Builders of humanoid and small arm robots need a ready-made joint: a robot joint actuator module that bolts between two links and needs only power and a data bus. Today they fit motor, gearing, sensing and electronics together themselves, and the cables run outside, where they snag. They want one compact unit with the cables of the further joints passing through its axis. It must carry its load safely when the power fails or the stop button is pressed, and know its angle at switch-on without moving.

Cost matters, but less than torque for the space: this is a middle-priced product. The maker is a precision engineering firm with turning, milling, grinding and sheet cutting, and with outside suppliers for castings, mouldings, heat treatment, plating, electronics and drive components.

| Need | Target or limit |
|---|---|
| Output torque | 14 N m rated, 45 N m in rare peaks |
| Output speed | 180 deg/s on 48 V |
| Payload | 4.8 kg at 0.25 m |
| Supply | 24 to 48 V DC, 120 W; slower on low voltage |
| Power lost | holds rated load; survives a stop from full speed |
| Cable passage | bundle 9 mm across |
| Length, all included | 85 mm at most |
| Mass | 1.25 kg at most |
| Surroundings | indoors, dry, 5 to 40 °C |
| Volume | 1,500 a year |

Interfaces:
- The fixed link has a 70 H7 recess, which nothing on the module may exceed, and four M3 screws on a 64 mm circle. Midway between them are pockets 7 mm wide and 4 mm deep.
- The driven link has a 50 H7 recess and, inside it, eight M3 screws on a 44 mm circle, 15 degrees either side of four square axes.
- The links' screws are class 12.9.
- The harness brings XT30 power plugs and four-pin JST GH plugs (CAN and stop line), and continues to the next joint.

## Design

**1. What the joint has to carry**

- The payload asks for 4.8 × 9.81 × 0.25 = 11.8 N m, within the rated 14.
- 180 deg/s is 3.14 rad/s, so rated output power is 14 × 3.14 = 44 W.
- The peak of 45 N m sizes the screwed joints.
- Loss of power at full speed sizes the brake from both sides: strong enough to hold, weak enough to spare the gear.

**2. A strain wave gear, because the axis must stay open**

Direct drive loses at once. A motor with a 10 mm stack gives about 0.7 N m peak here, so 45 N m would need some 640 mm of stack. Planetary stages lose on length. With a ring gear of about 54 mm and a sun of 18 mm round the cable passage, a stage gives 1 + 54/18 = 4. Three stages give 64, so about 100:1 needs four.

A size 14 hat-type set does it in one stage. I fix the flexspline (200 teeth) and take the output from the circular spline (202), which gives 101:1 in the rotor's own sense. The flexspline's rim then lies between the bearing plate and the output bearing's outer ring, and the same screws clamp all three.

**3. Motor against torque**

At an assumed 70% efficiency:

- Rated: 14 / (101 × 0.7) = 0.20 N m, against the motor's 0.38.
- Peak: 45 / (101 × 0.7) = 0.64 N m, against 0.7.
- Speed: 30 × 101 = 3,030 rpm, which needs the 48 V supply.

At 120 W the peak torque is available only up to 120 × 0.7 / 45 = 1.87 rad/s, about 107 deg/s, less what the motor's own losses take. The motor is a bought frameless set, 52 mm across, with a 0.3 mm air gap.

**4. Two tubes, one inside the other**

The output plate is one piece with its cable tube: 10.8 mm bore, 12.96 mm outside. The tube also carries the output angle to the rear, where the electronics are. Round it runs the rotor shaft with a 14 mm bore, 0.52 mm clear per side.

The shaft is stainless 303, because a magnetic shaft would draw flux from the brake. A 6704 bearing in front takes the gear's thrust, estimated at 90 N. A ring nut clamps its outer ring, and the cam clamps its inner ring through the seal sleeve. The shaft ends 0.25 mm short of the cam's web, so the clamping force reaches the bearing. The rear 6703 floats on a wave spring. The tube's 6702 floats too, because the crossed rollers already locate the tube.

**5. The output bearing and its screws**

One preloaded crossed roller bearing on a 52 mm circle takes thrust, radial load and tilting. Two spaced bearings would cost length.

- Preload of a 12.9 M3 screw: 5.03 mm² × 0.7 × 1,100 MPa = 3.9 kN.
- Fixed link: 45 / 0.032 = 1.4 kN to hold; four screws at friction 0.15 hold 2.3 kN.
- Driven link: 45 / 0.022 = 2.0 kN; eight screws hold 4.7 kN.

The module's own four ring screws have heads 3 mm high, which enter the link's pockets.

**6. A brake that is allowed to slip**

A locking pin would stop the rotor dead and put the shock into the gear. I use a friction disc on the fast shaft, clamped by springs and released by a coil.

- Each spring (0.3 mm wire, five coils, 1.5 N/mm) is pressed by 2.25 mm: 3.4 N. Eight give 27 N.
- Torque: 27 × 2 faces × 0.35 × 0.0169 m = 0.32 N m, or 32 N m at the output. The rated load needs 14.

A stop from full speed is estimated to load the gear with 52 N m, against an emergency limit of 70. A stronger brake would use up that margin. The brake sits ahead of the motor, which keeps its field away from the encoders.

**7. Two angles read by one board**

A sensor on the motor alone can't tell which of 101 turns it is in. One magnet ring therefore sits on the shaft and one on the tube, facing the two sides of a single board, each 0.4 mm from its chip. Picked shims set both gaps. The rings' hubs screw on, so that the boards can be changed.

**8. Electronics, leads and heat**

The drive board rests on a raised boss of the housing's inner wall, and its six transistors pass their heat through a soft pad. The harness sockets come in pairs, wired through to the next joint. The motor and thermistor leads pass windows in the wall; the brake's pair runs down a 4 mm duct. All end in plugs, with a loop of slack. The stop line feeds the brake's regulator directly, so the brake closes whatever the controller does.

**9. Making 1,500 a year**

- **Housing, rear cover, output plate:** 6061-T6, turned, milled and anodised. Castings would need tools and still have every seat machined.
- **Bearing plate:** C45, turned and milled, since it holds threads, a bearing seat and a friction face.
- **Brake body:** S235, turned, as it carries flux.
- **Armature and shims:** laser-cut sheet. One program cuts each shim in several thicknesses.
- **Seal sleeves:** 100Cr6, hardened and ground.
- **Ring nut and encoder hubs:** free-cutting steel, turned and threaded.
- **Board carrier:** milled from plate.
- **Rotor shaft:** turned and milled, journals ground.
- **Brake disc:** friction laminate, turned and milled.
- **Brake springs, circuit boards, thermal pad:** coiled; etched and soldered; die-cut.
- **Bought:** gear set, output bearing, motor, ball bearings, seals, coil, magnet rings, connectors, screws and pins.

**10. Assembly, and why the wave generator goes in late**

1. Fit guide dowels, front bearing and ring nut to the bearing plate.
2. Stack coil, pins, springs, armature, shim and disc on the brake body; close the stack with the plate and screw it fast.
3. Release the brake and enter the shaft with its rotor and rear bearing. Add seal sleeve and shaft seal.
4. Bond the stator into the housing and lay in the wave spring. Lower the rotor group. Its dowels enter 2 mm before the magnets reach the stator, so the magnets can't pull it aside.
5. From the rear, fit pad, drive board, plugs and motor ring.
6. From the front, fit flexspline, output bearing and circular spline, then the wave generator. Its oval is 34.36 mm long and can't pass the flexspline's 34 mm neck.
7. Tighten the ring screws while the rotor turns, so that the gear centres itself. Fit the output plate.
8. From the rear, fit carrier, shim, encoder board, output ring and cover.

For service the boards come out from the rear. The wave generator must come out before the flexspline.

**11. Check against the brief**

- **Rated torque and payload:** met by the motor. The gear is worked above the usual 10 N m for its size. Wave bearing life at full load and speed is about 10,000 h × (10/14)³ × 2,000/3,030 = 2,400 h. That is the price of the small diameter. Whether this life is enough stays open until the buyer states the duty; if not, a larger gear is needed, and with it a link recess wider than 70 mm.
- **Peak torque:** the screws hold it. The motor has only a tenth to spare and needs a gear efficiency of at least 64%, so this is to be tested, below about 107 deg/s. It exceeds the gear's repeated peak of 36 N m, so the controller keeps daily starts and stops under that.
- **Speed:** met by estimate on a full 48 V, as the motor's back EMF is some 40 V at 3,030 rpm; to be tested under load. About half on 24 V.
- **Supply:** met by estimate; 44 W at the output takes 63 W from the motor, which leaves 57 of the 120 W for losses in motor, drive and brake.
- **Holding without power:** met by calculation, 32 N m against 14. The brake may slip under a 45 N m peak.
- **Stop from full speed:** to be tested.
- **Angle at switch-on:** met; both encoders are absolute.
- **Cable passage:** met, 10.8 mm for a 9 mm bundle.
- **Length and diameter:** met, 72.93 mm of the 85 allowed, and 70 mm, the size of the link's recess.
- **Mass:** met at the rated 1,108 g against 1,250; to be confirmed on the scales.
- **5 to 40 °C:** to be tested. The closed housing relies on the link to take its heat. That flow has to be worked out for 40 °C, and the buyer asked what the link can take.
- **Links and harness:** met; 70 h7 and 50 h7 enter the H7 recesses, the screw circles are 64 and 44 mm, the 5.5 × 3 mm heads clear the 7 × 4 mm pockets, and the sockets are XT30 and four-pin GH.
- **Volume:** not shown. No made metal part needs a mould or press tool, but the machine hours for 1,500 a year must be set against the shop's capacity.
- **Cost:** not costed; a unit cost has to be worked out before release.

Other trade-offs: play in the brake's disc and pins lets the held output move by about 30 arcsec. The host must absorb braking energy, which the buyer has yet to confirm. A lasting short from a CAN line to 48 V would destroy the bus protection: either the protection is changed to survive it, or the buyer rules it out in the harness.

design.py (build123d, millimetres) builds the pieces and their assembly, and ends with product, the parts list, where each made piece names the folder of its shop programs. Its other words: bodies: what moves as one, the first standing still; joins: how the copies of a body hold; joints: a tree, each at 0 in the pose drawn; after: joints that move first; stops: copies that meet at the end of a range; couples: gears, screws, belts and cables; springs: their two ends; cables: drawn only; order: each copy with the way it comes from, and how far; show: about six seconds of the product at work; stands: false if it is held, hung or bolted down; mounted: what a wall, door or bench holds; part_of: the larger machine; yearly: how many are made in a year; spec: the ratings, loads, sizes and flows of such a product; drives: what moves each axis; tools: tool points with their payload; unit: two parts of one bought reducer or screw. Part 1 of 2:

FILE: design.py
"""Hollow-shaft robot joint actuator, size 14: strain wave gear 101:1, frameless motor, brake, two encoders and drive."""

import math

from build123d import *


# ---------------------------------------------------------------- sizes
# A name that ends in _AT is a height above the rear face; the output is the front.
OVERALL, BODY_LENGTH = 72.93, 67.5
REAR = OVERALL - BODY_LENGTH
SLIP, TIGHT, BOND = 0.02, 0.01, 0.04  # pilot play, bearing interference, glue gap; all on the shaft
EDGE, LEAD_IN, BEVEL = (chamfer, 0.2), (chamfer, 0.3), (chamfer, 0.5)
M1_6, M2, M2_5, M3 = 1.6, 2, 2.5, 3
PITCH = {M1_6: 0.35, M2: 0.4, M2_5: 0.45, M3: 0.5}
CLEAR = {M1_6: 1.8, M2: 2.2, M2_5: 2.7, M3: 3.5}
CAP_SINK_D, CAP_SINK = 4.8, 2.8  # counterbore for an ISO 4762 M2.5
DOWEL_D, DOWEL_SEAT, DOWEL_PLAY, DOWEL_L, LONG_DOWEL_L = 2.5, 2.48, 0.1, 6, 16  # ISO 2338
PIN_D, PIN_SEAT, PIN_HOLE, PIN_L = 2, 1.98, 2.03, 6  # ISO 2338
FINE, SLOT_W, DRIVE_SLOTS = 0.5, 2.5, 4  # pitch of the ring threads, and the slots for their tube spanners
RAMP_ANGLE = 20  # lead-in for a seal's lip, DIN 3760

# Output plate and cable tube
PLATE_D, PLATE_T = 49.5, 3
PLATE_AT = BODY_LENGTH - PLATE_T
BORE, MOUTH_D, MOUTH_SINK, MOUTH = 10.8, 13.4, 0.8, (fillet, 1.3)
OUTPUT_CIRCLE, PLATE_SCREWS, PAIR_ANGLE = 44, 4, 15
POCKET_W, POCKET_DEPTH, PLATE_SCREW_HOLE = 6.2, 1, 3.2
WAFER_HEAD = {M3: (5, 0.8), M1_6: (3, 0.5)}
TUBE_D, TUBE_PRESS = 13, 0.04
TUBE_SLEEVE_L, TUBE_RAMP = 4.2, 0.6  # the tube seal's hard land, and the rise of its lead-in
PLATE_PILOT_D, PLATE_PILOT = 36.6, 0.8

# Strain wave set, size 14
FLEX_TEETH, SPLINE_TEETH = 200, 202
RATIO = SPLINE_TEETH / (SPLINE_TEETH - FLEX_TEETH)
SPLINE_D, SPLINE_T, SPLINE_PILOT_D, SPLINE_PILOT = 50, 6, 38, 2.5  # 50 h7 centres the driven link
SPLINE_AT = PLATE_AT - SPLINE_T
FLEX_AT, FLEX_RIM_T, FLEX_PILOT_D, FLEX_WALL = 41, 2.4, 48, 0.25
FLEX_ROOT_D, TOOTH_H, LIFT = 34.7, 0.26, 0.18  # LIFT is the cam's rise over its mean radius
RIM_SPIGOT_D, RIM_SPIGOT_BORE, RIM_SPIGOT, RIM_PLAY = 54.5, 52, 1.2, 0.01  # centres the output bearing on the gear
CAM_D, WAVE_D, WAVE_W, WAVE_AT = 25, 34, 6, 56  # flexible bearing 25 x 34 x 6
COLLAR_D, COLLAR_T, RETAINER_T = 26.5, 2, 0.7
CAM_AT, CAM_END_AT = WAVE_AT - COLLAR_T, WAVE_AT + WAVE_W + RETAINER_T
CAM_PILOT, CAM_WEB, CAM_ROOM_D = 1.7, 3, 20.2
CAM_WEB_AT = CAM_AT + CAM_PILOT
CAM_CIRCLE, CAM_SCREWS, CAM_THREAD, CAM_PIN_ANGLE = 17, 4, 3.6, 45
TUBE_SEAL = (15, 21, 3)
SPLINE_O_RING, RIM_O_RING, RING_O_RING = (38, 0.6), (51, 1), (55, 1)  # bore and cord
GROOVE_DEPTH, GROOVE_WIDTH = 0.78, 1.4  # O-ring grooves, in cords

# Crossed roller output bearing
RING_D, RING_H = 70, 14.1  # 70 h7 centres the fixed link
RING_AT = FLEX_AT + FLEX_RIM_T
MOUNT_CIRCLE, MOUNT_HOLES, THREAD_DEPTH = 64, 8, 8
SEAL_LAND_D, SEAL_D, SEAL_W, SEAL_SUNK = 49, 58, 5, 0.5  # lip seal 49 x 58 x 5
SEAL_AT = RING_AT + RING_H - SEAL_SUNK - SEAL_W
INNER_AT, RACE_AT = 43.9, 47.9
INNER_H = SPLINE_AT - INNER_AT
RACE_CIRCLE, RACE_GAP, RACE_ROOT = 52, 1, (fillet, 0.5)
ROLLERS, ROLLER_D, ROLLER_L = 30, 4, 3.9
SPACER_D, SPACER_T = 3.7, 1.39  # they fill the circle but for 0.5
PLUG_D, PLUG_ANGLE, PLUG_FROM, PLUG_TO, PLUG_PIN_R = 6, 45, 19.1, 25.3, 21.3  # radii of its ends and pin
PLUG_PIN_L = 10
DOWEL_ANGLE = 135  # the circular spline's dowel, on the output's screw circle

# Front bearing plate: the yellow ring
FRONT_T = THREAD_DEPTH
FRONT_AT = FLEX_AT - FRONT_T
FRICTION_AT, WEB_T = 40.6, 2
NOSE_D, NOSE_END_AT = 32, 53.2
FRONT_BEARING, FRONT_BEARING_AT = (20, 27, 4), 44.2  # 6704, clamped on both rings
SHAFT_SEAL, SHAFT_RAMP = (22, 28, 4), 0.4
SHAFT_SEAL_AT = NOSE_END_AT - SHAFT_SEAL[2]
NUT_D, NUT_BORE, NUT_NOSE_D, NUT_T, NUT_THREAD, NUT_SLOT = 28, 25, 26.8, 3.4, 2.1, 1  # ring nut M28 x 0.5
NUT_AT = FRONT_BEARING_AT - NUT_T
NUT_THREAD_END_AT, NUT_ROOM_END_AT = 43.2, 44  # the plate's thread and its run-out
JOIN_CIRCLE, JOIN_SCREWS, JOIN_ANGLE = 60.5, 4, 22.5
JOIN_DOWEL_CIRCLE, JOIN_DOWEL_DEPTH, JOIN_DOWEL_SEAT = 61, 4, 2.02  # the guide dowels are bonded in, so the pilot beside them stays round
JOIN_DOWEL_ANGLES = (67.5, 250)  # they fit one way, and guide from 2 before the magnets enter the stator

# Housing
HOUSING_D, HOUSING_AT, FLANGE_T = 65.5, 3, 2
HOUSING_L = FRONT_AT - HOUSING_AT
SPIGOT_D, SPIGOT, BAY_D = 56, 2.5, 57  # the bay holds the boards
WALL_AT, WALL_T, WINDING_ROOM_D = 13.7, 2, 50
REAR_BEARING, REAR_BEARING_AT, WAVE_SPRING_H = (17, 23, 4), 14.2, 0.9  # 6703
BOSS_D, LIP_D, BOSS_RELIEF_D, BOSS_RELIEF, LOBE_BLEND = 27, 19.6, 31, 0.4, 2.1
HOUSING_THREAD = 6
WINDOW_R, WINDOW_SIZE, WINDOW_END_AT = 24.5, (7.6, 8.6, 2.2), 18.8  # ways for the motor's leads with their plugs
RELIEF_W, RELIEF, PIN_RELIEF_L = 4.2, 1, 10  # in the wall, over the power sockets' pins and the drive board's tall parts
DUCT_R, DUCT_D, DUCT_MOUTH_D, DUCT_NOTCH, DUCT_GROOVE = 28.8, 4, 5, 6.6, 4.4  # way for the brake leads with their plug
KEY_R, KEY_ANGLE, KEY_NOTCH = 26.9, 90, 4.4  # a dowel in the bore's wall keys the stator and clocks its leads

# Frameless motor and rotor shaft
STATOR_D, STATOR_BORE, STACK, STATOR_AT, END_TURN, SLOTS = 52, 30.6, 10, 18.6, 2.5, 12
STATOR_BOND = 0.1  # its glue is cured at 120 C, so that the housing squeezes it at every working temperature
TOOTH_W, SHOE_D, YOKE_D = 4, 33, 47
ROTOR_D, ROTOR_BORE, MAGNET_T, POLES = 30, 18, 2, 10
SHAFT_AT, SHAFT_BORE, SHAFT_TAIL_D, SHAFT_D = 9.6, 14, 17, 22
SHAFT_END_AT = CAM_WEB_AT - 0.25  # short of the cam's web, so that the cam's screws clamp the sleeve and even the narrowest bearing
SQUARE, SQUARE_AT = 20.3, 38.2  # four flats drive the brake disc

# Spring-applied brake
DISC_D, DISC_T, FRICTION_BORE, DISC_RELIEF, DISC_PLAY, DISC_CORNER = 38, 1.8, 30, 0.2, 0.05, 4
ARMATURE_D, ARMATURE_T, AIR_GAP, BRAKE_ROOM_D = 38.6, 1.52, 0.2, 39.2
DISC_AT = FRICTION_AT - DISC_T
ARMATURE_AT = DISC_AT - ARMATURE_T
POLE_AT = ARMATURE_AT - AIR_GAP
BRAKE_D, BRAKE_BORE, BRAKE_T, BRAKE_CIRCLE, BRAKE_SCREWS = 50, 22.8, 5.5, 43.6, 4
BRAKE_AT = POLE_AT - BRAKE_T
BRAKE_SINK, BRAKE_THREAD = 2.5, 3.3  # the threads are blind, to keep the gear's grease from the disc
SHIM_T, SHIM_D, SHIM_BORE, SHIM_NOTCH = 0.46, 49.7, 39.6, 2.9  # picked from 0.3, 0.38, 0.46 and 0.61 for an air gap of 0.12 to 0.27
COIL_BORE, COIL_D, COIL_DEPTH, LEAD_SLOT_W, LEAD_SLOT = 25.6, 32.2, 4.2, 3.4, 3
GUIDE_CIRCLE, GUIDE_ANGLE, GUIDE_L, GUIDE_PROUD, GUIDE_HOLE = 41, 60, 8, 3, 2.07  # the pins stand beside the disc, and over the free springs
GUIDE_EAR_W, GUIDE_EAR_ROOT, GUIDE_ROOM_W, GUIDE_ROOM = 6, 0.5, 6.8, 2.9  # the armature's ears, and their pockets in the bearing plate
SPRING_CIRCLE, SPRINGS, SPRING_ANGLE = 35.8, 8, 37.5
SPRING_D, SPRING_WIRE, SPRING_COILS, SPRING_FREE, SPRING_POCKET_D, SPRING_POCKET = 2.5, 0.3, 5, 6.85, 2.7, 4.4
SPRING_FITTED = SPRING_POCKET + AIR_GAP

# Encoders
MAGNET_RING_D, MAGNET_RING_BORE, MAGNET_RING_T, HUB_FLANGE = 30, 16, 1, 0.8
SENSOR_W, SENSOR_H, SENSOR_R, SENSOR_GAP = 5, 0.9, 11.2, 0.4
ENCODER_AT, ENCODER_T, ENCODER_D, ENCODER_BORE, ENCODER_W = 5.5, 1, 45, 14.5, 36.8
ENCODER_TOP_AT = ENCODER_AT + ENCODER_T
MOTOR_RING_AT = ENCODER_TOP_AT + SENSOR_H + SENSOR_GAP
OUTPUT_RING_AT = ENCODER_AT - SENSOR_H - SENSOR_GAP - MAGNET_RING_T
# Shims set both gaps to 0.4 +/- 0.07: one over the encoder board for the motor's ring, then one on the tube's tip for the output's.
GAP_SHIM_T, TUBE_SHIM_D, TUBE_SHIM_BORE = 0.76, 12.4, 10.85  # one or two of 0.3, 0.38, 0.46, 0.61 and 0.76
MOTOR_SLEEVE_D, MOTOR_SLEEVE, OUTPUT_SHOULDER_D, TUBE_SHIM_AT = 18.6, 3.8, 16.6, -1
TUBE_END_AT = TUBE_SHIM_AT + GAP_SHIM_T
# The hubs screw on, M17 x 0.5 and M13 x 0.5, until shaft and tube bottom in them, and come off for a change of boards
SHAFT_NOSE, SHAFT_PILOT, TUBE_NOSE, TUBE_PILOT = 1.3, 1.1, 1.8, 2  # plain tips of shaft and tube, and the bores that they centre
HUB_NOSE, HUB_SLOT = 1.5, 1.4  # the motor hub is turned by slots in its nose, inside the magnet ring
MOTOR_HUB_AT = SHAFT_AT - HUB_FLANGE - HUB_NOSE
NOTCH_CIRCLE, NOTCH_D = 32.8, 4.2  # the output hub by two notches in its rim
EAR_W, EAR_END, EAR_CORNER = 10.8, 25.5, 1  # the board's two ears carry the signal sockets

# Drive board and carrier
DRIVE_AT, DRIVE_T, DRIVE_D, DRIVE_BORE = 10.6, 1.6, 56, 20.5
POST_R, POST_D, POST_ANGLES = 18, 4.5, (60, 120, 240, 300)
BOARD_PIN_X, BOARD_PIN_Y, BOARD_PIN_L, BOARD_PIN_HOLE = 3.6, 17.2, 12, 2.6  # two pins in the housing's wall centre both boards
CARRIER_D, CARRIER_BORE, CARRIER_T, LUG_D = 35, 31, 1.2, 5
CARRIER_AT = ENCODER_TOP_AT + GAP_SHIM_T
CARRIER_H = DRIVE_AT - CARRIER_AT
FET_W, FET_H, FET_R, FET_PITCH, BRIDGE_ANGLES = 3.3, 1, 25.2, 4.2, (137, 160, 183)
PAD_W, PAD_T, PAD_ARC, PAD_SEAT = 4.6, 1, 56, 0.35
SOCKET_X, SOCKET_Y = 6, 21.6
POWER_SOCKET, SIGNAL_SOCKET, SIGNAL_PITCH = (10.2, 5.2, 10.2), (8.25, 4.25, 4.2), 1.25  # XT30 and JST GH 4
POWER_PITCH, POWER_PIN_HOLE = 5, 1.8
BULK_R, BULK_ANGLE, BULK_ROOM_D, BULK_ROOM_AT = 23.8, 47, 7.5, 2.4  # bus capacitor, a 6.3 x 7.7 can
# Tall parts on the side toward the motor: place, angle and the length of the relief over each
BRAKE_SHUNT, BRAKE_REGULATOR, PUMP_CAPACITOR = (13, -21.2, 211.5, 10), (4.8, -22.4, 0, 8), (-18.1, 3.6, 0, 5)
STACK_SPOT, STACK_SIZE, STACK_PITCH, STACK_ROWS = (19.6, 0.6), (3.1, 6.7), 1.27, 5  # 2 x 5 header
STACK_HEADER, STACK_PIN, STACK_SOCKET = 1, 2.5, 2.6  # heights; they leave 0.5 for the choice of shim
# Leads: angle, socket's radius and size (deep, wide, high), the sides of the board's notch that the plug passes, wires, pitch, wire size
PHASE_LEAD = dict(angle=208, r=18, size=(5.2, 8.8, 1.8), notch=(-3, 5.6), wires=3, pitch=1.7, d=1.1)
SENSOR_LEAD = dict(angle=30, r=19.6, size=(4.5, 4.2, 1.6), notch=(-2.35, 1.65), wires=2, pitch=1.2, d=0.6)
BRAKE_LEAD = dict(angle=330, r=22.8, size=(4.5, 4.2, 1.6), notch=(-2, 2), wires=2, pitch=1.2, d=0.6)
WINDING_LEAD_AT, LOOP_R, BRAKE_LEAD_R, BRAKE_LOOP_AT = 16.5, 24, 27.4, 5.4  # each lead lies in a loop of slack

# Rear cover
HUB_D, HUB_H, HUB_TIP_D = 28, 3, 22
COVER_SPIGOT, RING_ROOM_D, RING_ROOM_AT, HEAD_ROOM_D, HEAD_ROOM_AT = 1.5, 31.5, 1.8, 43, 3.4
TUBE_BEARING, TUBE_BEARING_AT, END_FLOAT = (15, 21, 4), -2, 0.5  # 6702; it floats, as the rollers locate the tube
COVER_CIRCLE, COVER_POCKET_W, COVER_POCKET = 61.2, 4.6, 1.7
COVER_ANGLES = (48, 132, 222, 318)  # uneven, so that the cover screws on one way only
WINDOW_PLAY, WINDOW_CORNER = 0.4, 1.25
SCOOP_X, SCOOP_SIZE, SCOOP = 6.3, (11.4, 9, 2.4), 1.3  # room for the fingers round each signal plug


# ---------------------------------------------------------------- turned contours: (diameter, z, edge), rear to front
def above(datum, contour):
    """A contour of heights, measured from a piece's own datum."""
    return [(d, height - datum, *edge) for d, height, *edge in contour]


def raceway(side):
    """The 90 degree groove of the outer (1) or inner (-1) ring."""
    reach = ROLLER_D / math.sqrt(2)
    land, half = RACE_CIRCLE + side * RACE_GAP, reach - RACE_GAP / 2
    return [(land, RACE_AT - half), (RACE_CIRCLE + side * 2 * reach, RACE_AT, RACE_ROOT), (land, RACE_AT + half)]


def threaded_tip(size, end, nose):
    core = size - FINE - SLIP
    return [(core, end, EDGE), (core, end + nose), (size - BOND, end + nose + FINE / 2)]


def threaded_seat(size, floor, pilot, mouth):
    return [(size - FINE, floor), (size - FINE, floor + pilot), (size, floor + pilot), (size, mouth, EDGE)]


def seal_land(bore, outside, length, rise):
    """Outside and inside of a sleeve, from its square end to the ramp that leads the lip on."""
    ramp = rise / math.tan(math.radians(RAMP_ANGLE))
    return [(outside, 0, EDGE), (outside, length - ramp), (outside - 2 * rise, length)], [(bore, 0, LEAD_IN), (bore, length)]


RING_TOP_AT = RING_AT + RING_H
MOTOR_HUB_END_AT, OUTPUT_HUB_END_AT = SHAFT_AT + MOTOR_SLEEVE, OUTPUT_RING_AT + MAGNET_RING_T
TUBE_ROOT_AT, TUBE_SEAL_AT = PLATE_AT - PLATE_PILOT, CAM_END_AT - TUBE_SEAL[2]
FRONT_SHOULDER_AT = FRONT_BEARING_AT + FRONT_BEARING[2]
REAR_SHOULDER_AT = REAR_BEARING_AT + REAR_BEARING[2]
TUBE_SHOULDER_AT = TUBE_BEARING_AT + TUBE_BEARING[2]
BOARD_SEAT_AT = DRIVE_AT + DRIVE_T

PLATE_OUTSIDE = above(PLATE_AT, [
    *threaded_tip(TUBE_D, TUBE_END_AT, TUBE_NOSE), (TUBE_D - BOND, TUBE_ROOT_AT - TUBE_SLEEVE_L - 0.5),
    (TUBE_D + TUBE_PRESS, TUBE_ROOT_AT - TUBE_SLEEVE_L), (TUBE_D + TUBE_PRESS, TUBE_ROOT_AT, (fillet, 0.3)),
    (PLATE_PILOT_D - SLIP, TUBE_ROOT_AT, EDGE), (PLATE_PILOT_D - SLIP, PLATE_AT),
    (PLATE_D, PLATE_AT, EDGE), (PLATE_D, BODY_LENGTH, EDGE)])
PLATE_INSIDE = above(PLATE_AT, [(BORE, TUBE_END_AT, EDGE), (BORE, BODY_LENGTH - MOUTH_SINK, MOUTH), (MOUTH_D, BODY_LENGTH)])

TUBE_SLEEVE = seal_land(TUBE_D, TUBE_SEAL[0], TUBE_SLEEVE_L, TUBE_RAMP)
SEAL_SLEEVE = seal_land(FRONT_BEARING[0], SHAFT_SEAL[0], CAM_AT - FRONT_SHOULDER_AT, SHAFT_RAMP)

OUTER_RING_OUTSIDE = [(RING_D, 0, LEAD_IN), (RING_D, RING_H, LEAD_IN)]
OUTER_RING_INSIDE = above(RING_AT, [
    (RIM_SPIGOT_D, RING_AT, EDGE), (RIM_SPIGOT_D, RING_AT + RIM_SPIGOT + 0.2),
    (RACE_CIRCLE + RACE_GAP, RING_AT + RIM_SPIGOT + 0.2, EDGE), *raceway(1), (RACE_CIRCLE + RACE_GAP, SEAL_AT, LEAD_IN),
    (SEAL_D, SEAL_AT, (fillet, 0.5)), (SEAL_D, RING_TOP_AT, BEVEL)])

INNER_RING_OUTSIDE = above(INNER_AT, [
    (RACE_CIRCLE - RACE_GAP, INNER_AT, LEAD_IN), *raceway(-1), (RACE_CIRCLE - RACE_GAP, SEAL_AT - SEAL_SUNK, LEAD_IN),
    (SEAL_LAND_D, SEAL_AT - SEAL_SUNK, (fillet, 0.5)), (SEAL_LAND_D, SPLINE_AT, LEAD_IN)])
INNER_RING_INSIDE = [(SPLINE_PILOT_D, 0, BEVEL), (SPLINE_PILOT_D, INNER_H, EDGE)]

FRONT_OUTSIDE = above(FRONT_AT, [
    (RING_D, FRONT_AT, LEAD_IN), (RING_D, FLEX_AT, LEAD_IN), (FLEX_PILOT_D - SLIP, FLEX_AT),
    (FLEX_PILOT_D - SLIP, FRICTION_AT + WEB_T, LEAD_IN), (NOSE_D, FRICTION_AT + WEB_T, (fillet, 0.8)), (NOSE_D, NOSE_END_AT, BEVEL)])
FRONT_INSIDE = above(FRONT_AT, [
    (SPIGOT_D, FRONT_AT, LEAD_IN), (SPIGOT_D, FRONT_AT + SPIGOT + 0.2), (BRAKE_D, FRONT_AT + SPIGOT + 0.2, LEAD_IN),
    (BRAKE_D, POLE_AT + SHIM_T), (BRAKE_ROOM_D, POLE_AT + SHIM_T, LEAD_IN), (BRAKE_ROOM_D, FRICTION_AT),
    (NUT_D, FRICTION_AT, EDGE), (NUT_D, NUT_THREAD_END_AT), (NUT_D - FINE, NUT_THREAD_END_AT), (NUT_D - FINE, NUT_ROOM_END_AT),
    (FRONT_BEARING[1], NUT_ROOM_END_AT + FINE), (FRONT_BEARING[1], FRONT_SHOULDER_AT), (NUT_BORE, FRONT_SHOULDER_AT), (NUT_BORE, SHAFT_SEAL_AT),
    (SHAFT_SEAL[1], SHAFT_SEAL_AT), (SHAFT_SEAL[1], NOSE_END_AT, LEAD_IN)])

NUT_OUTSIDE = [(NUT_D - BOND, 0, EDGE), (NUT_D - BOND, NUT_THREAD), (NUT_NOSE_D, NUT_THREAD + FINE), (NUT_NOSE_D, NUT_T, EDGE)]
NUT_INSIDE = [(NUT_BORE, 0, EDGE), (NUT_BORE, NUT_T)]

HOUSING_OUTSIDE = [
    (HOUSING_D, 0, LEAD_IN), (HOUSING_D, HOUSING_L - FLANGE_T, (fillet, 0.8)), (RING_D, HOUSING_L - FLANGE_T, LEAD_IN),
    (RING_D, HOUSING_L, LEAD_IN), (SPIGOT_D - SLIP, HOUSING_L), (SPIGOT_D - SLIP, HOUSING_L + SPIGOT, LEAD_IN)]
HOUSING_INSIDE = above(HOUSING_AT, [
    (BAY_D, HOUSING_AT, LEAD_IN), (BAY_D, BOARD_SEAT_AT), (BOSS_RELIEF_D, BOARD_SEAT_AT), (BOSS_RELIEF_D, BOARD_SEAT_AT + BOSS_RELIEF),
    (LIP_D, BOARD_SEAT_AT + BOSS_RELIEF), (LIP_D, REAR_BEARING_AT - WAVE_SPRING_H),
    (REAR_BEARING[1], REAR_BEARING_AT - WAVE_SPRING_H), (REAR_BEARING[1], REAR_SHOULDER_AT, LEAD_IN),
    (WINDING_ROOM_D, REAR_SHOULDER_AT), (WINDING_ROOM_D, STATOR_AT), (STATOR_D, STATOR_AT), (STATOR_D, FRONT_AT + SPIGOT, BEVEL)])

SHAFT_OUTSIDE = above(SHAFT_AT, [
    *threaded_tip(SHAFT_TAIL_D, SHAFT_AT, SHAFT_NOSE), (SHAFT_TAIL_D - BOND, MOTOR_HUB_END_AT + FINE),
    (REAR_BEARING[0] + TIGHT, REAR_BEARING_AT), (REAR_BEARING[0] + TIGHT, REAR_SHOULDER_AT),
    (ROTOR_BORE - BOND, REAR_SHOULDER_AT), (ROTOR_BORE - BOND, STATOR_AT + STACK),
    (SHAFT_D, STATOR_AT + STACK, EDGE), (SHAFT_D, FRONT_BEARING_AT, EDGE),
    (FRONT_BEARING[0] + TIGHT, FRONT_BEARING_AT), (FRONT_BEARING[0] + TIGHT, FRONT_SHOULDER_AT - 0.2),
    (FRONT_BEARING[0] - SLIP, FRONT_SHOULDER_AT), (FRONT_BEARING[0] - SLIP, SHAFT_END_AT, LEAD_IN)])
SHAFT_INSIDE = above(SHAFT_AT, [(SHAFT_BORE, SHAFT_AT, LEAD_IN), (SHAFT_BORE, SHAFT_END_AT, EDGE)])

CAM_OUTSIDE = above(CAM_AT, [(COLLAR_D, CAM_AT, EDGE), (COLLAR_D, CAM_END_AT, EDGE)])
CAM_INSIDE = above(CAM_AT, [
    (FRONT_BEARING[0], CAM_AT, EDGE), (FRONT_BEARING[0], CAM_WEB_AT), (SHAFT_BORE, CAM_WEB_AT), (SHAFT_BORE, CAM_WEB_AT + CAM_WEB),
    (CAM_ROOM_D, CAM_WEB_AT + CAM_WEB), (CAM_ROOM_D, TUBE_SEAL_AT), (TUBE_SEAL[1], TUBE_SEAL_AT), (TUBE_SEAL[1], CAM_END_AT, LEAD_IN)])

DISC_OUTSIDE = [(DISC_D, 0, EDGE), (DISC_D, DISC_T, EDGE)]
DISC_INSIDE = [(FRICTION_BORE, 0), (FRICTION_BORE - 2 * DISC_RELIEF, DISC_RELIEF), (SQUARE - 1, DISC_RELIEF),
               (SQUARE - 1, DISC_T - DISC_RELIEF), (FRICTION_BORE - 2 * DISC_RELIEF, DISC_T - DISC_RELIEF), (FRICTION_BORE, DISC_T)]

BRAKE_OUTSIDE = [(BRAKE_D - SLIP, 0, LEAD_IN), (BRAKE_D - SLIP, BRAKE_T, LEAD_IN)]
BRAKE_INSIDE = [(BRAKE_BORE, 0, LEAD_IN), (BRAKE_BORE, BRAKE_T, EDGE)]

MOTOR_HUB_OUTSIDE = above(MOTOR_HUB_AT, [
    (MAGNET_RING_BORE - BOND, MOTOR_HUB_AT, EDGE), (MAGNET_RING_BORE - BOND, SHAFT_AT - HUB_FLANGE),
    (MAGNET_RING_D, SHAFT_AT - HUB_FLANGE), (MAGNET_RING_D, SHAFT_AT, EDGE),
    (MOTOR_SLEEVE_D, SHAFT_AT), (MOTOR_SLEEVE_D, MOTOR_HUB_END_AT, EDGE)])
MOTOR_HUB_INSIDE = above(MOTOR_HUB_AT, [
    (SHAFT_BORE, MOTOR_HUB_AT), (SHAFT_BORE, SHAFT_AT), *threaded_seat(SHAFT_TAIL_D, SHAFT_AT, SHAFT_PILOT, MOTOR_HUB_END_AT)])

OUTPUT_HUB_OUTSIDE = above(TUBE_BEARING_AT, [
    (TUBE_BEARING[0] + TIGHT, TUBE_BEARING_AT, LEAD_IN), (TUBE_BEARING[0] + TIGHT, TUBE_SHOULDER_AT),
    (OUTPUT_SHOULDER_D, TUBE_SHOULDER_AT), (OUTPUT_SHOULDER_D, OUTPUT_RING_AT - HUB_FLANGE),
    (MAGNET_RING_D, OUTPUT_RING_AT - HUB_FLANGE, EDGE), (MAGNET_RING_D, OUTPUT_RING_AT),
    (MAGNET_RING_BORE - BOND, OUTPUT_RING_AT), (MAGNET_RING_BORE - BOND, OUTPUT_HUB_END_AT, EDGE)])
OUTPUT_HUB_INSIDE = above(TUBE_BEARING_AT, [
    (BORE, TUBE_BEARING_AT, LEAD_IN), (BORE, TUBE_SHIM_AT), *threaded_seat(TUBE_D, TUBE_SHIM_AT, TUBE_PILOT, OUTPUT_HUB_END_AT)])

COVER_OUTSIDE = [
    (HUB_TIP_D, -REAR, LEAD_IN), (HUB_TIP_D, -HUB_H, (fillet, 0.8)), (HUB_D, -HUB_H, BEVEL), (HUB_D, 0), (HOUSING_D, 0, BEVEL),
    (HOUSING_D, HOUSING_AT, LEAD_IN), (BAY_D - SLIP, HOUSING_AT), (BAY_D - SLIP, HOUSING_AT + COVER_SPIGOT, LEAD_IN)]
COVER_INSIDE = [
    (BORE, -REAR, MOUTH), (BORE, TUBE_BEARING_AT - END_FLOAT - 0.2, LEAD_IN), (TUBE_BEARING[1] - 2, TUBE_BEARING_AT - END_FLOAT - 0.2),
    (TUBE_BEARING[1] - 2, TUBE_BEARING_AT - END_FLOAT), (TUBE_BEARING[1], TUBE_BEARING_AT - END_FLOAT), (TUBE_BEARING[1], RING_ROOM_AT, LEAD_IN),
    (RING_ROOM_D, RING_ROOM_AT), (RING_ROOM_D, HEAD_ROOM_AT, LEAD_IN), (HEAD_ROOM_D, HEAD_ROOM_AT),
    (HEAD_ROOM_D, HOUSING_AT + COVER_SPIGOT, LEAD_IN)]


# ---------------------------------------------------------------- places and sketches
def polar(radius, angle, across=0):
    """x and y of a point on a ray, or to the left of it."""
    c, s = math.cos(math.radians(angle)), math.sin(math.radians(angle))
    return radius * c - across * s, radius * s + across * c


def circle_of(d, count, start=0):
    return [polar(d / 2, start + k * 360 / count) for k in range(count)]


PLATE_SCREW_SPOTS = circle_of(OUTPUT_CIRCLE, PLATE_SCREWS)
OUTPUT_SPOTS = [polar(OUTPUT_CIRCLE / 2, k * 360 / PLATE_SCREWS + side * PAIR_ANGLE) for k in range(PLATE_SCREWS) for side in (-1, 1)]
MOUNT_SPOTS = circle_of(MOUNT_CIRCLE, MOUNT_HOLES)
JOIN_SPOTS = circle_of(JOIN_CIRCLE, JOIN_SCREWS, JOIN_ANGLE)
JOIN_DOWEL_SPOTS = [polar(JOIN_DOWEL_CIRCLE / 2, angle) for angle in JOIN_DOWEL_ANGLES]
KEY_SPOT = polar(KEY_R, KEY_ANGLE)
PLUG_PIN_SPOT = polar(PLUG_PIN_R, PLUG_ANGLE)
DOWEL_SPOT = polar(OUTPUT_CIRCLE / 2, DOWEL_ANGLE)
BRAKE_SPOTS = circle_of(BRAKE_CIRCLE, BRAKE_SCREWS)
SPRING_SPOTS = circle_of(SPRING_CIRCLE, SPRINGS, SPRING_ANGLE)
GUIDE_SPOTS = circle_of(GUIDE_CIRCLE, 2, GUIDE_ANGLE)
CAM_SPOTS = circle_of(CAM_CIRCLE, CAM_SCREWS)
CAM_PIN_SPOT = polar(CAM_CIRCLE / 2, CAM_PIN_ANGLE)
NOTCH_SPOTS = circle_of(NOTCH_CIRCLE, 2)
COVER_SPOTS = [polar(COVER_CIRCLE / 2, angle) for angle in COVER_ANGLES]
POST_SPOTS = [polar(POST_R, angle) for angle in POST_ANGLES]
BOARD_PIN_SPOTS = [(BOARD_PIN_X, side * BOARD_PIN_Y) for side in (1, -1)]
DUCT_SPOT = polar(DUCT_R, BRAKE_LEAD["angle"])
BULK_SPOT = polar(BULK_R, BULK_ANGLE)
POWER_SPOTS = [(-SOCKET_X, side * SOCKET_Y) for side in (1, -1)]
RELIEFS = [*[(*spot, 0, PIN_RELIEF_L) for spot in POWER_SPOTS], BRAKE_SHUNT, BRAKE_REGULATOR, PUMP_CAPACITOR]
SIGNAL_SPOTS = [(SOCKET_X, side * SOCKET_Y) for side in (1, -1)]
SCOOP_SPOTS = [(SCOOP_X, y) for _, y in SIGNAL_SPOTS]
COVER_WINDOWS = [(spot, length + 2 * WINDOW_PLAY, width + 2 * WINDOW_PLAY)
                 for spots, (length, width, _) in ((POWER_SPOTS, POWER_SOCKET), (SIGNAL_SPOTS, SIGNAL_SOCKET)) for spot in spots]
FET_PLACES = [(polar(FET_R, angle, side * FET_PITCH / 2), angle) for angle in BRIDGE_ANGLES for side in (-1, 1)]
UPRIGHT = (Align.CENTER, Align.CENTER, Align.MIN)
HANGING = (Align.CENTER, Align.CENTER, Align.MAX)


def half_section(outside, inside):
    """The sketch that is revolved about Z."""
    corners = [*outside, *reversed(inside)]
    with BuildSketch(Plane.XZ) as section:
        Polygon(*[(d / 2, z) for d, z, *_ in corners], align=None)
        for d, z, *edge in corners:
            for shape_it, size in edge:
                shape_it(section.vertices().sort_by_distance((d / 2, z, 0))[0], size)
    return section.sketch


def annulus(outer, inner, z=0):
    with BuildSketch(Plane.XY.offset(z)) as ring:
        Circle(outer / 2)
        Circle(inner / 2, mode=Mode.SUBTRACT)
    return ring.sketch


def oval_arcs(d, lift=LIFT):
    """Four tangent arcs (start, end, radius) of mean diameter d, long along X."""
    centre = 2 * lift / (2 - math.sqrt(2))
    nose, flank = d / 2 + lift - centre, d / 2 - lift + centre
    x, y = centre + nose / math.sqrt(2), nose / math.sqrt(2)
    ends = [(x, -y), (x, y), (-x, y), (-x, -y), (x, -y)]
    return list(zip(ends, ends[1:], (nose, flank, nose, flank)))


def oval(d, z=0, lift=LIFT):
    with BuildSketch(Plane.XY.offset(z)) as shape:
        with BuildLine():
            for start, end, radius in oval_arcs(d, lift):
                RadiusArc(start, end, -radius)
        make_face()
    return shape.sketch


def toothed(root_d, teeth, z, lift=0, top=0.2, foot=0.7):
    """A toothed outline, bent oval by lift; top and foot are a tooth's widths in pitches."""
    corners = []
    for k in range(teeth):
        for share, rise in ((-foot, 0), (-top, TOOTH_H), (top, TOOTH_H), (foot, 0)):
            turn = (k + share / 2) * math.tau / teeth
            corners.append(polar(root_d / 2 + rise + lift * math.cos(2 * turn), math.degrees(turn), -lift / 2 * math.sin(2 * turn)))
    with BuildSketch(Plane.XY.offset(z)) as shape:
        Polygon(*corners, align=None)
    return shape.sketch


def lobed(d, z):
    """A disc with a lobe out to each board post."""
    with BuildSketch(Plane.XY.offset(z)) as shape:
        Circle(d / 2)
        for angle in POST_ANGLES:
            with Locations(polar(POST_R - 4, angle)):
                SlotCenterToCenter(8, POST_D, rotation=angle)
        roots = [v for v in shape.vertices() if abs(math.hypot(v.X, v.Y) - d / 2) < 0.01 and abs(v.Y) > 1]
        fillet(roots, LOBE_BLEND)
    return shape.sketch


def pad_outline(width, z):
    with BuildSketch(Plane.XY.offset(z)) as shape:
        with BuildLine(mode=Mode.PRIVATE):
            middle = CenterArc((0, 0), FET_R, BRIDGE_ANGLES[1] - PAD_ARC / 2, PAD_ARC)
        SlotArc(middle, width)
    return shape.sketch


def carrier_outline():
    """A ring with a lug at each post; two of the lugs reach on to the board pins."""
    with BuildSketch() as frame:
        Circle(CARRIER_D / 2)
        with Locations(*POST_SPOTS[1:3]):
            Circle(LUG_D / 2)
        for post, pin in zip(POST_SPOTS[::3], BOARD_PIN_SPOTS):
            SlotCenterPoint((Vector(post) + Vector(pin)) / 2, pin, LUG_D)
        fillet([v for v in frame.vertices() if abs(math.hypot(v.X, v.Y) - CARRIER_D / 2) < 0.01 and abs(v.Y) > 1], LOBE_BLEND)
        Circle(CARRIER_BORE / 2, mode=Mode.SUBTRACT)
    return frame.sketch


def drive_slots(d):
    """The slots for a tube spanner, across the face of a ring."""
    with BuildSketch() as slots:
        with PolarLocations(d / 2, DRIVE_SLOTS):
            Rectangle(2 * SLOT_W, SLOT_W)
    return slots.sketch


def guide_ears(width, z=0):
    """An ear from the armature's ring out round each guide pin, or the room for it."""
    with BuildSketch(Plane.XY.offset(z)) as ears:
        with PolarLocations((GUIDE_CIRCLE - width / 2) / 2, len(GUIDE_SPOTS), GUIDE_ANGLE):
            SlotCenterToCenter(width / 2, width)
    return ears.sketch


def square_hole():
    with BuildSketch() as hole:
        RectangleRounded(SQUARE + DISC_PLAY, SQUARE + DISC_PLAY, DISC_CORNER)
    return hole.sketch


def plug_mouth(lead):
    """Radius and height at which a lead's wires enter their plug."""
    return lead["r"] + lead["size"][0] / 2, DRIVE_AT - lead["size"][2] / 2 - 0.15


def tap_drill_depth(size, depth):
    return depth + 2 * PITCH[size]


def tapped_hole(size, depth):
    """A blind thread over its tap drill's hole, downward from z = 0."""
    core, floor = size - PITCH[size], tap_drill_depth(size, depth)
    point = floor + core / 2 / math.tan(math.radians(70))
    with BuildPart() as hole:
        revolve(half_section([(0, -point), (core, -floor), (core, -depth), (size, -depth), (size, 0)], [(0, 0)]), Axis.Z)
    return hole.part


def on_face(spots, z, from_below=False):
    return [Location((x, y, z), (180 * from_below, 0, 0)) for x, y in spots]


# ---------------------------------------------------------------- made pieces
def make_output_plate():
    with BuildPart() as plate:
        revolve(half_section(PLATE_OUTSIDE, PLATE_INSIDE), Axis.Z)
        with BuildSketch(Plane.XY.offset(PLATE_T)):
            with PolarLocations((OUTPUT_CIRCLE + POCKET_W) / 2, PLATE_SCREWS):
                SlotCenterToCenter(POCKET_W, POCKET_W)
        extrude(amount=-POCKET_DEPTH, mode=Mode.SUBTRACT)
        with Locations(*OUTPUT_SPOTS):
            Hole(CLEAR[M3] / 2)
        with Locations(*PLATE_SCREW_SPOTS):
            Hole(PLATE_SCREW_HOLE / 2)
    return plate.part


def make_tube_sleeve():
    with BuildPart() as sleeve:
        revolve(half_section(*TUBE_SLEEVE), Axis.Z)
    return sleeve.part


def make_front_plate():
    with BuildPart() as plate:
        revolve(half_section(FRONT_OUTSIDE, FRONT_INSIDE), Axis.Z)
        with Locations(*MOUNT_SPOTS):
            Hole(M3 / 2)
        with Locations(*on_face(BRAKE_SPOTS, POLE_AT + SHIM_T - FRONT_AT, from_below=True)):
            add(tapped_hole(M2_5, BRAKE_THREAD), mode=Mode.SUBTRACT)
        extrude(guide_ears(GUIDE_ROOM_W, POLE_AT + SHIM_T - FRONT_AT), GUIDE_ROOM, mode=Mode.SUBTRACT)
        with Locations(*on_face(JOIN_SPOTS, FRONT_T)):
            CounterBoreHole(CLEAR[M2_5] / 2, CAP_SINK_D / 2, CAP_SINK)
        with Locations(*on_face(JOIN_DOWEL_SPOTS, 0, from_below=True)):
            Hole(JOIN_DOWEL_SEAT / 2, JOIN_DOWEL_DEPTH + 1)
    return plate.part


def make_bearing_nut():
    with BuildPart() as nut:
        revolve(half_section(NUT_OUTSIDE, NUT_INSIDE), Axis.Z)
        extrude(drive_slots(NUT_BORE), NUT_SLOT, mode=Mode.SUBTRACT)
    return nut.part


def make_housing():
    wall, seat = WALL_AT - HOUSING_AT, BOARD_SEAT_AT - HOUSING_AT
    with BuildPart() as housing:
        revolve(half_section(HOUSING_OUTSIDE, HOUSING_INSIDE), Axis.Z)
        # Rooms for the winding and for the parts of the drive board
        extrude(annulus(WINDING_ROOM_D, BOSS_D, wall + WALL_T), STACK, mode=Mode.SUBTRACT)
        with BuildSketch(Plane.XY.offset(seat)):
            Circle(BAY_D / 2)
            add(lobed(BOSS_D, 0), mode=Mode.SUBTRACT)
        extrude(amount=wall - seat, mode=Mode.SUBTRACT)
        with BuildSketch(Plane.XY.offset(wall)):
            for x, y, angle, length in RELIEFS:
                with Locations((x, y)):
                    SlotOverall(length, RELIEF_W, rotation=angle)
        extrude(amount=RELIEF, mode=Mode.SUBTRACT)
        extrude(pad_outline(PAD_W + 0.1, wall), PAD_SEAT, dir=(0, 0, 1), mode=Mode.SUBTRACT)
        # Ways for the leads
        with BuildSketch(Plane.XY.offset(wall)):
            for lead in (PHASE_LEAD, SENSOR_LEAD):
                with Locations(polar(WINDOW_R, lead["angle"])):
                    RectangleRounded(*WINDOW_SIZE, rotation=lead["angle"])
        extrude(amount=WINDOW_END_AT - WALL_AT, mode=Mode.SUBTRACT)
        with BuildSketch(Plane.XY.offset(HOUSING_L)):
            for angle, width in ((BRAKE_LEAD["angle"], DUCT_NOTCH), (KEY_ANGLE, KEY_NOTCH)):
                with Locations(polar(STATOR_D / 2, angle)):
                    Rectangle(2 * SPIGOT, width, rotation=angle)
        extrude(amount=SPIGOT, mode=Mode.SUBTRACT)
        with Locations((*DUCT_SPOT, HOUSING_L)):
            CounterSinkHole(DUCT_D / 2, DUCT_MOUTH_D / 2, HOUSING_L - wall, 90)
        with Locations(DUCT_SPOT):
            Cylinder(DUCT_GROOVE / 2, wall, align=UPRIGHT, mode=Mode.SUBTRACT)
        with Locations(*on_face(JOIN_SPOTS, HOUSING_L)):
            add(tapped_hole(M2_5, HOUSING_THREAD), mode=Mode.SUBTRACT)
        with Locations(*on_face(COVER_SPOTS, 0, from_below=True)):
            add(tapped_hole(M2, HOUSING_THREAD), mode=Mode.SUBTRACT)
        with Locations(*POST_SPOTS):
            Hole(M2 / 2)
        with Locations(*BOARD_PIN_SPOTS):
            Hole(DOWEL_SEAT / 2)
        with Locations(*on_face(JOIN_DOWEL_SPOTS, HOUSING_L)):
            CounterSinkHole((PIN_D + DOWEL_PLAY) / 2, (PIN_D + DOWEL_PLAY) / 2 + LEAD_IN[1], LONG_DOWEL_L - JOIN_DOWEL_DEPTH + 1, 118)
        with Locations((*KEY_SPOT, HOUSING_L)):
            Hole(DOWEL_SEAT / 2, LONG_DOWEL_L + 1)
    return housing.part


def make_rotor_shaft():
    end = SHAFT_END_AT - SHAFT_AT
    with BuildPart() as shaft:
        revolve(half_section(SHAFT_OUTSIDE, SHAFT_INSIDE), Axis.Z)
        with BuildSketch(Plane.XY.offset(SQUARE_AT - SHAFT_AT)):
            Circle(SHAFT_D)
            Rectangle(SQUARE, SQUARE, mode=Mode.SUBTRACT)
        extrude(amount=FRONT_BEARING_AT - SQUARE_AT, mode=Mode.SUBTRACT)
        with Locations(*on_face(CAM_SPOTS, end)):
            add(tapped_hole(M1_6, CAM_THREAD), mode=Mode.SUBTRACT)
        with Locations((*CAM_PIN_SPOT, end)):
            Hole(PIN_HOLE / 2, PIN_L - CAM_WEB + 1)
    return shaft.part


def make_seal_sleeve():
    with BuildPart() as sleeve:
        revolve(half_section(*SEAL_SLEEVE), Axis.Z)
    return sleeve.part


def make_brake_body():
    with BuildPart() as body:
        revolve(half_section(BRAKE_OUTSIDE, BRAKE_INSIDE), Axis.Z)
        extrude(annulus(COIL_D, COIL_BORE, BRAKE_T), -COIL_DEPTH, mode=Mode.SUBTRACT)
        with Locations(Location((*polar((COIL_D + COIL_BORE) / 4, BRAKE_LEAD["angle"]), BRAKE_T), BRAKE_LEAD["angle"])):
            Box(BRAKE_D, LEAD_SLOT_W, LEAD_SLOT, align=(Align.MIN, Align.CENTER, Align.MAX), mode=Mode.SUBTRACT)
        with Locations(*on_face(SPRING_SPOTS, BRAKE_T)):
            Hole(SPRING_POCKET_D / 2, SPRING_POCKET)
        with Locations(*GUIDE_SPOTS):
            Hole(PIN_HOLE / 2)
        with Locations(*on_face(BRAKE_SPOTS, 0, from_below=True)):
            CounterBoreHole(CLEAR[M2_5] / 2, CAP_SINK_D / 2, BRAKE_SINK)
    return body.part


def make_brake_shim():
    with BuildPart() as shim:
        with BuildSketch():
            add(annulus(SHIM_D, SHIM_BORE))
            with PolarLocations((BRAKE_CIRCLE - SHIM_NOTCH) / 2, BRAKE_SCREWS):
                SlotCenterToCenter(SHIM_NOTCH, SHIM_NOTCH, mode=Mode.SUBTRACT)
            add(guide_ears(GUIDE_ROOM_W), mode=Mode.SUBTRACT)
        extrude(amount=SHIM_T)
    return shim.part

def make_brake_armature():
    with BuildPart() as armature:
        with BuildSketch() as blank:
            add(annulus(ARMATURE_D, BRAKE_BORE))
            add(guide_ears(GUIDE_EAR_W))
            fillet([v for v in blank.vertices() if abs(math.hypot(v.X, v.Y) - ARMATURE_D / 2) < 0.01 and abs(v.Y) > 1], GUIDE_EAR_ROOT)
        extrude(amount=ARMATURE_T)
        with Locations(*GUIDE_SPOTS):
            Hole(GUIDE_HOLE / 2)
    return armature.part


def make_brake_disc():
    with BuildPart() as disc:
        revolve(half_section(DISC_OUTSIDE, DISC_INSIDE), Axis.Z)
        extrude(square_hole(), DISC_T, mode=Mode.SUBTRACT)
        chamfer(disc.faces().filter_by(Plane.XY).sort_by(Axis.Z)[1].inner_wires()[0].edges(), LEAD_IN[1])
    return disc.part


def make_brake_spring():
    with BuildPart() as spring:
        extrude(annulus(SPRING_D, SPRING_D - 2 * SPRING_WIRE), SPRING_FITTED)
    return spring.part


def make_motor_encoder_hub():
    with BuildPart() as hub:
        revolve(half_section(MOTOR_HUB_OUTSIDE, MOTOR_HUB_INSIDE), Axis.Z)
        extrude(drive_slots(SHAFT_BORE), HUB_SLOT, mode=Mode.SUBTRACT)
    return hub.part


def make_output_encoder_hub():
    with BuildPart() as hub:
        revolve(half_section(OUTPUT_HUB_OUTSIDE, OUTPUT_HUB_INSIDE), Axis.Z)
        with Locations(*NOTCH_SPOTS):
            Hole(NOTCH_D / 2)
    return hub.part


def make_tube_shim():
    with BuildPart() as shim:
        extrude(annulus(TUBE_SHIM_D, TUBE_SHIM_BORE), GAP_SHIM_T)
    return shim.part


def make_board_carrier():
    with BuildPart() as carrier:
        extrude(carrier_outline(), CARRIER_T)
        with Locations(*POST_SPOTS):
            Cylinder(POST_D / 2, CARRIER_H, align=UPRIGHT)
            Hole(CLEAR[M2] / 2)
        with Locations(*BOARD_PIN_SPOTS):
            Hole(CLEAR[M2_5] / 2)
    return carrier.part


def make_carrier_shim():
    with BuildPart() as shim:
        extrude(carrier_outline(), GAP_SHIM_T)
        with Locations(*POST_SPOTS):
            Hole(CLEAR[M2] / 2)
        with Locations(*BOARD_PIN_SPOTS):
            Hole(CLEAR[M2_5] / 2)
    return shim.part


def make_drive_board():
    with BuildPart() as board:
        with BuildSketch():
            add(annulus(DRIVE_D, DRIVE_BORE))
            for lead in (PHASE_LEAD, SENSOR_LEAD, BRAKE_LEAD):
                start, (right, left) = plug_mouth(lead)[0] + 0.6, lead["notch"]
                with Locations(polar(start + 5, lead["angle"], (right + left) / 2)):
                    RectangleRounded(10, left - right, 1, rotation=lead["angle"], mode=Mode.SUBTRACT)
        extrude(amount=DRIVE_T)
        with Locations(*POST_SPOTS):
            Hole(CLEAR[M2] / 2)
        with Locations(*BOARD_PIN_SPOTS):
            Hole(BOARD_PIN_HOLE / 2)
        with Locations(*POWER_SPOTS), GridLocations(POWER_PITCH, 0, 2, 1):
            Hole(POWER_PIN_HOLE / 2)
    return board.part


def make_encoder_board():
    with BuildPart() as board:
        with BuildSketch():
            Circle(ENCODER_D / 2)
            Rectangle(2 * ENCODER_D, ENCODER_W, mode=Mode.INTERSECT)
            with Locations((SOCKET_X, 0)):
                RectangleRounded(EAR_W, 2 * EAR_END, EAR_CORNER)
            Circle(ENCODER_BORE / 2, mode=Mode.SUBTRACT)
            with Locations(BULK_SPOT):
                Circle(BULK_ROOM_D / 2, mode=Mode.SUBTRACT)
        extrude(amount=ENCODER_T)
        with Locations(*POST_SPOTS):
            Hole(CLEAR[M2] / 2)
        with Locations(*BOARD_PIN_SPOTS):
            Hole(BOARD_PIN_HOLE / 2)
    return board.part


def make_thermal_pad():
    with BuildPart() as pad:
        extrude(pad_outline(PAD_W, 0), PAD_T, dir=(0, 0, 1))
    return pad.part


def make_rear_cover():
    with BuildPart() as cover:
        revolve(half_section(COVER_OUTSIDE, COVER_INSIDE), Axis.Z)
        with BuildSketch():
            for angle in COVER_ANGLES:
                with Locations(polar((COVER_CIRCLE + COVER_POCKET_W) / 2, angle)):
                    SlotCenterToCenter(COVER_POCKET_W, COVER_POCKET_W, rotation=angle)
        extrude(amount=COVER_POCKET, mode=Mode.SUBTRACT)
        with BuildSketch():
            with Locations(*SCOOP_SPOTS):
                RectangleRounded(*SCOOP_SIZE)
        extrude(amount=SCOOP, mode=Mode.SUBTRACT)
        with Locations(*COVER_SPOTS):
            Hole(CLEAR[M2] / 2)
        with BuildSketch():
            for spot, length, width in COVER_WINDOWS:
                with Locations(spot):
                    RectangleRounded(length, width, WINDOW_CORNER)
        extrude(amount=HOUSING_AT + COVER_SPIGOT, mode=Mode.SUBTRACT)
        with Locations((*BULK_SPOT, BULK_ROOM_AT)):
            Cylinder(BULK_ROOM_D / 2, HOUSING_AT, align=UPRIGHT, mode=Mode.SUBTRACT)
    return cover.part


# ---------------------------------------------------------------- bought pieces
def o_ring_groove(size, z):
    bore, cord = size
    return annulus(bore + 2 * GROOVE_WIDTH * cord, bore, z)


def make_flexspline():
    """As fitted: round at the diaphragm, bent oval by the cam at its teeth."""
    diaphragm, neck, band = FLEX_RIM_T - FLEX_WALL, FLEX_RIM_T + 2, WAVE_AT - FLEX_AT
    tube, spigot, crest = WAVE_D + 2 * FLEX_WALL, RIM_SPIGOT_D - RIM_PLAY, FLEX_RIM_T + RIM_SPIGOT
    with BuildPart() as hat:
        revolve(half_section([(RING_D, 0, EDGE), (RING_D, FLEX_RIM_T, EDGE), (spigot, FLEX_RIM_T), (spigot, crest, LEAD_IN),
                              (RIM_SPIGOT_BORE, crest), (RIM_SPIGOT_BORE, FLEX_RIM_T), (tube, FLEX_RIM_T, (fillet, 1)), (tube, neck)],
                             [(FLEX_PILOT_D, 0, LEAD_IN), (FLEX_PILOT_D, diaphragm), (WAVE_D, diaphragm, (fillet, 1 + FLEX_WALL)), (WAVE_D, neck)]), Axis.Z)
        loft([oval(tube, neck, 0), oval(tube, band)], ruled=True)
        loft([oval(WAVE_D, neck, 0), oval(WAVE_D, band)], ruled=True, mode=Mode.SUBTRACT)
        extrude(o_ring_groove(RIM_O_RING, 0), GROOVE_DEPTH * RIM_O_RING[1], mode=Mode.SUBTRACT)
        extrude(o_ring_groove(RING_O_RING, FLEX_RIM_T), -GROOVE_DEPTH * RING_O_RING[1], mode=Mode.SUBTRACT)
        with Locations(*MOUNT_SPOTS):
            Hole(CLEAR[M3] / 2)
        with BuildSketch(Plane.XY.offset(band)):
            add(toothed(FLEX_ROOT_D, FLEX_TEETH, 0, LIFT))
            add(oval(WAVE_D), mode=Mode.SUBTRACT)
        extrude(amount=WAVE_W)
    return hat.part


def make_circular_spline():
    recess = SPLINE_T - PLATE_PILOT - 0.2
    with BuildPart() as spline:
        revolve(half_section([(SPLINE_PILOT_D - SLIP, -SPLINE_PILOT, LEAD_IN), (SPLINE_PILOT_D - SLIP, 0), (SPLINE_D, 0, EDGE), (SPLINE_D, SPLINE_T, EDGE)],
                             [(WAVE_D, -SPLINE_PILOT), (WAVE_D, recess), (PLATE_PILOT_D, recess), (PLATE_PILOT_D, SPLINE_T, EDGE)]), Axis.Z)
        bore, cord = SPLINE_O_RING
        extrude(o_ring_groove((bore - SLIP, cord), 0), GROOVE_DEPTH * cord, mode=Mode.SUBTRACT)
        extrude(o_ring_groove(SPLINE_O_RING, SPLINE_T), -GROOVE_DEPTH * cord, mode=Mode.SUBTRACT)
        with Locations(*OUTPUT_SPOTS, *PLATE_SCREW_SPOTS):
            Hole(CLEAR[M3] / 2)
        with Locations(DOWEL_SPOT):
            Hole((DOWEL_D + DOWEL_PLAY) / 2)
        extrude(toothed(FLEX_ROOT_D + 2 * (LIFT + SLIP), SPLINE_TEETH, -SPLINE_PILOT), SPLINE_PILOT + recess, mode=Mode.SUBTRACT)
    return spline.part


def make_wave_cam():
    with BuildPart() as cam:
        revolve(half_section(CAM_OUTSIDE, CAM_INSIDE), Axis.Z)
        with BuildSketch(Plane.XY.offset(COLLAR_T)):
            Circle(COLLAR_D)
            add(oval(CAM_D), mode=Mode.SUBTRACT)
        extrude(amount=WAVE_W, mode=Mode.SUBTRACT)
        with Locations(*CAM_SPOTS):
            Hole(CLEAR[M1_6] / 2)
        with Locations(CAM_PIN_SPOT):
            Hole(PIN_SEAT / 2)
    return cam.part


def make_wave_bearing():
    balls, ball_d, race = 23, 2.9, 0.9
    middle = (CAM_D + WAVE_D) / 2
    with BuildPart() as bearing:
        for outer, inner, width in ((WAVE_D, WAVE_D - 2 * race, WAVE_W), (middle + 0.8, middle - 0.8, 1.2), (CAM_D + 2 * race, CAM_D, WAVE_W)):
            with BuildSketch(Plane.XY.offset(WAVE_W / 2)):
                add(oval(outer))
                add(oval(inner), mode=Mode.SUBTRACT)
            extrude(amount=width / 2, both=True)
        turns = [k * math.tau / balls for k in range(balls)]
        with Locations(*[Location((*polar(middle / 2 + LIFT * math.cos(2 * t), math.degrees(t)), WAVE_W / 2), math.degrees(t) + 45) for t in turns]):
            Sphere(ball_d / 2)
    return bearing.part


def make_outer_race():
    with BuildPart() as ring:
        revolve(half_section(OUTER_RING_OUTSIDE, OUTER_RING_INSIDE), Axis.Z)
        with Locations(*MOUNT_SPOTS):
            Hole(CLEAR[M3] / 2)
    return ring.part


def make_inner_race():
    with BuildPart() as ring:
        revolve(half_section(INNER_RING_OUTSIDE, INNER_RING_INSIDE), Axis.Z)
        with Locations(*on_face(OUTPUT_SPOTS + PLATE_SCREW_SPOTS, INNER_H)):
            add(tapped_hole(M3, THREAD_DEPTH), mode=Mode.SUBTRACT)
        # The rollers go in through this hole
        with BuildSketch(Plane((0, 0, RACE_AT - INNER_AT), z_dir=(*polar(1, PLUG_ANGLE), 0))):
            Circle(PLUG_D / 2)
        extrude(amount=RACE_CIRCLE, mode=Mode.SUBTRACT)
        with Locations(PLUG_PIN_SPOT):
            Hole(DOWEL_SEAT / 2)
        with Locations(*on_face([DOWEL_SPOT], INNER_H)):
            Hole(DOWEL_SEAT / 2, DOWEL_L / 2 + 1)
    return ring.part


def make_loading_plug():
    """It is pinned in and ground with the ring. Its origin is the centre of the raceway that its end completes."""
    root = RACE_CIRCLE / 2 - ROLLER_D / math.sqrt(2)
    with BuildPart() as plug:
        with BuildSketch(Plane.YZ.offset(PLUG_FROM)):
            Circle((PLUG_D - SLIP) / 2)
        extrude(amount=PLUG_TO - PLUG_FROM)
        with BuildSketch(Plane.XZ):
            Polygon((root, 0), (root + PLUG_D, -PLUG_D), (root + PLUG_D, PLUG_D), align=None)
        revolve(axis=Axis.Z, mode=Mode.SUBTRACT)
        with Locations((PLUG_PIN_R, 0)):
            Hole((DOWEL_D + SLIP) / 2)
    return plug.part


def make_roller_spacer():
    with BuildPart() as spacer:
        Cylinder(SPACER_D / 2, SPACER_T)
    return spacer.part


def make_roller():
    with BuildPart() as roller:
        Cylinder(ROLLER_D / 2, ROLLER_L)
        chamfer(roller.edges().filter_by(GeomType.CIRCLE), LEAD_IN[1])
    return roller.part


def make_bearing_inner(bore, outside, width):
    with BuildPart() as ring:
        revolve(half_section([(bore + 2, 0), (bore + 2, width)], [(bore, 0, EDGE), (bore, width, EDGE)]), Axis.Z)
    return ring.part


def make_bearing_outer(bore, outside, width):
    """The outer ring with the balls and both seals, which lie below its faces."""
    land, lip, sunk = outside - 2, bore + 2.1, 0.2
    with BuildPart() as ring:
        revolve(half_section([(outside, 0, EDGE), (outside, width, EDGE)],
                             [(land, 0), (land, sunk), (lip, sunk), (lip, width - sunk), (land, width - sunk), (land, width)]), Axis.Z)
    return ring.part


def make_lip_seal(bore, outside, width):
    """Its closed back is at the top; the lip points down, to the grease."""
    step = (outside - bore) / 10
    with BuildPart() as seal:
        revolve(half_section(
            [(outside - 3 * step, 0), (outside, 0, (chamfer, 0.4)), (outside, width, LEAD_IN), (bore + step, width)],
            [(outside - 3 * step, 0.7 * width), (bore + 4 * step, 0.7 * width), (bore + 4 * step, 0.1 * width), (bore + step, 0.1 * width),
             (bore - 0.3 * step, 0.25 * width), (bore + step, 0.6 * width)]), Axis.Z)
        extrude(annulus(bore + 6.5 * step, bore + 5.5 * step, width), -0.06 * width, mode=Mode.SUBTRACT)
    return seal.part


def make_o_ring(bore, cord):
    with BuildPart() as ring:
        Torus((bore + cord) / 2, cord / 2)
    return ring.part


def make_wave_spring():
    with BuildPart() as spring:
        extrude(annulus(REAR_BEARING[1] - 0.5, LIP_D + 0.4), WAVE_SPRING_H)
    return spring.part


def make_stator():
    with BuildPart() as core:
        with BuildSketch():
            add(annulus(SHOE_D, STATOR_BORE))
            with PolarLocations(SHOE_D / 2, SLOTS, 180 / SLOTS):
                Rectangle(TOOTH_W, 1.6, mode=Mode.SUBTRACT)
            add(annulus(STATOR_D - STATOR_BOND, YOKE_D))
            with Locations(KEY_SPOT):
                Circle((DOWEL_D + SLIP) / 2, mode=Mode.SUBTRACT)
            with PolarLocations((SHOE_D + YOKE_D) / 4, SLOTS):
                Rectangle((YOKE_D - SHOE_D) / 2 + 1, TOOTH_W)
        extrude(amount=STACK)
    return core.part
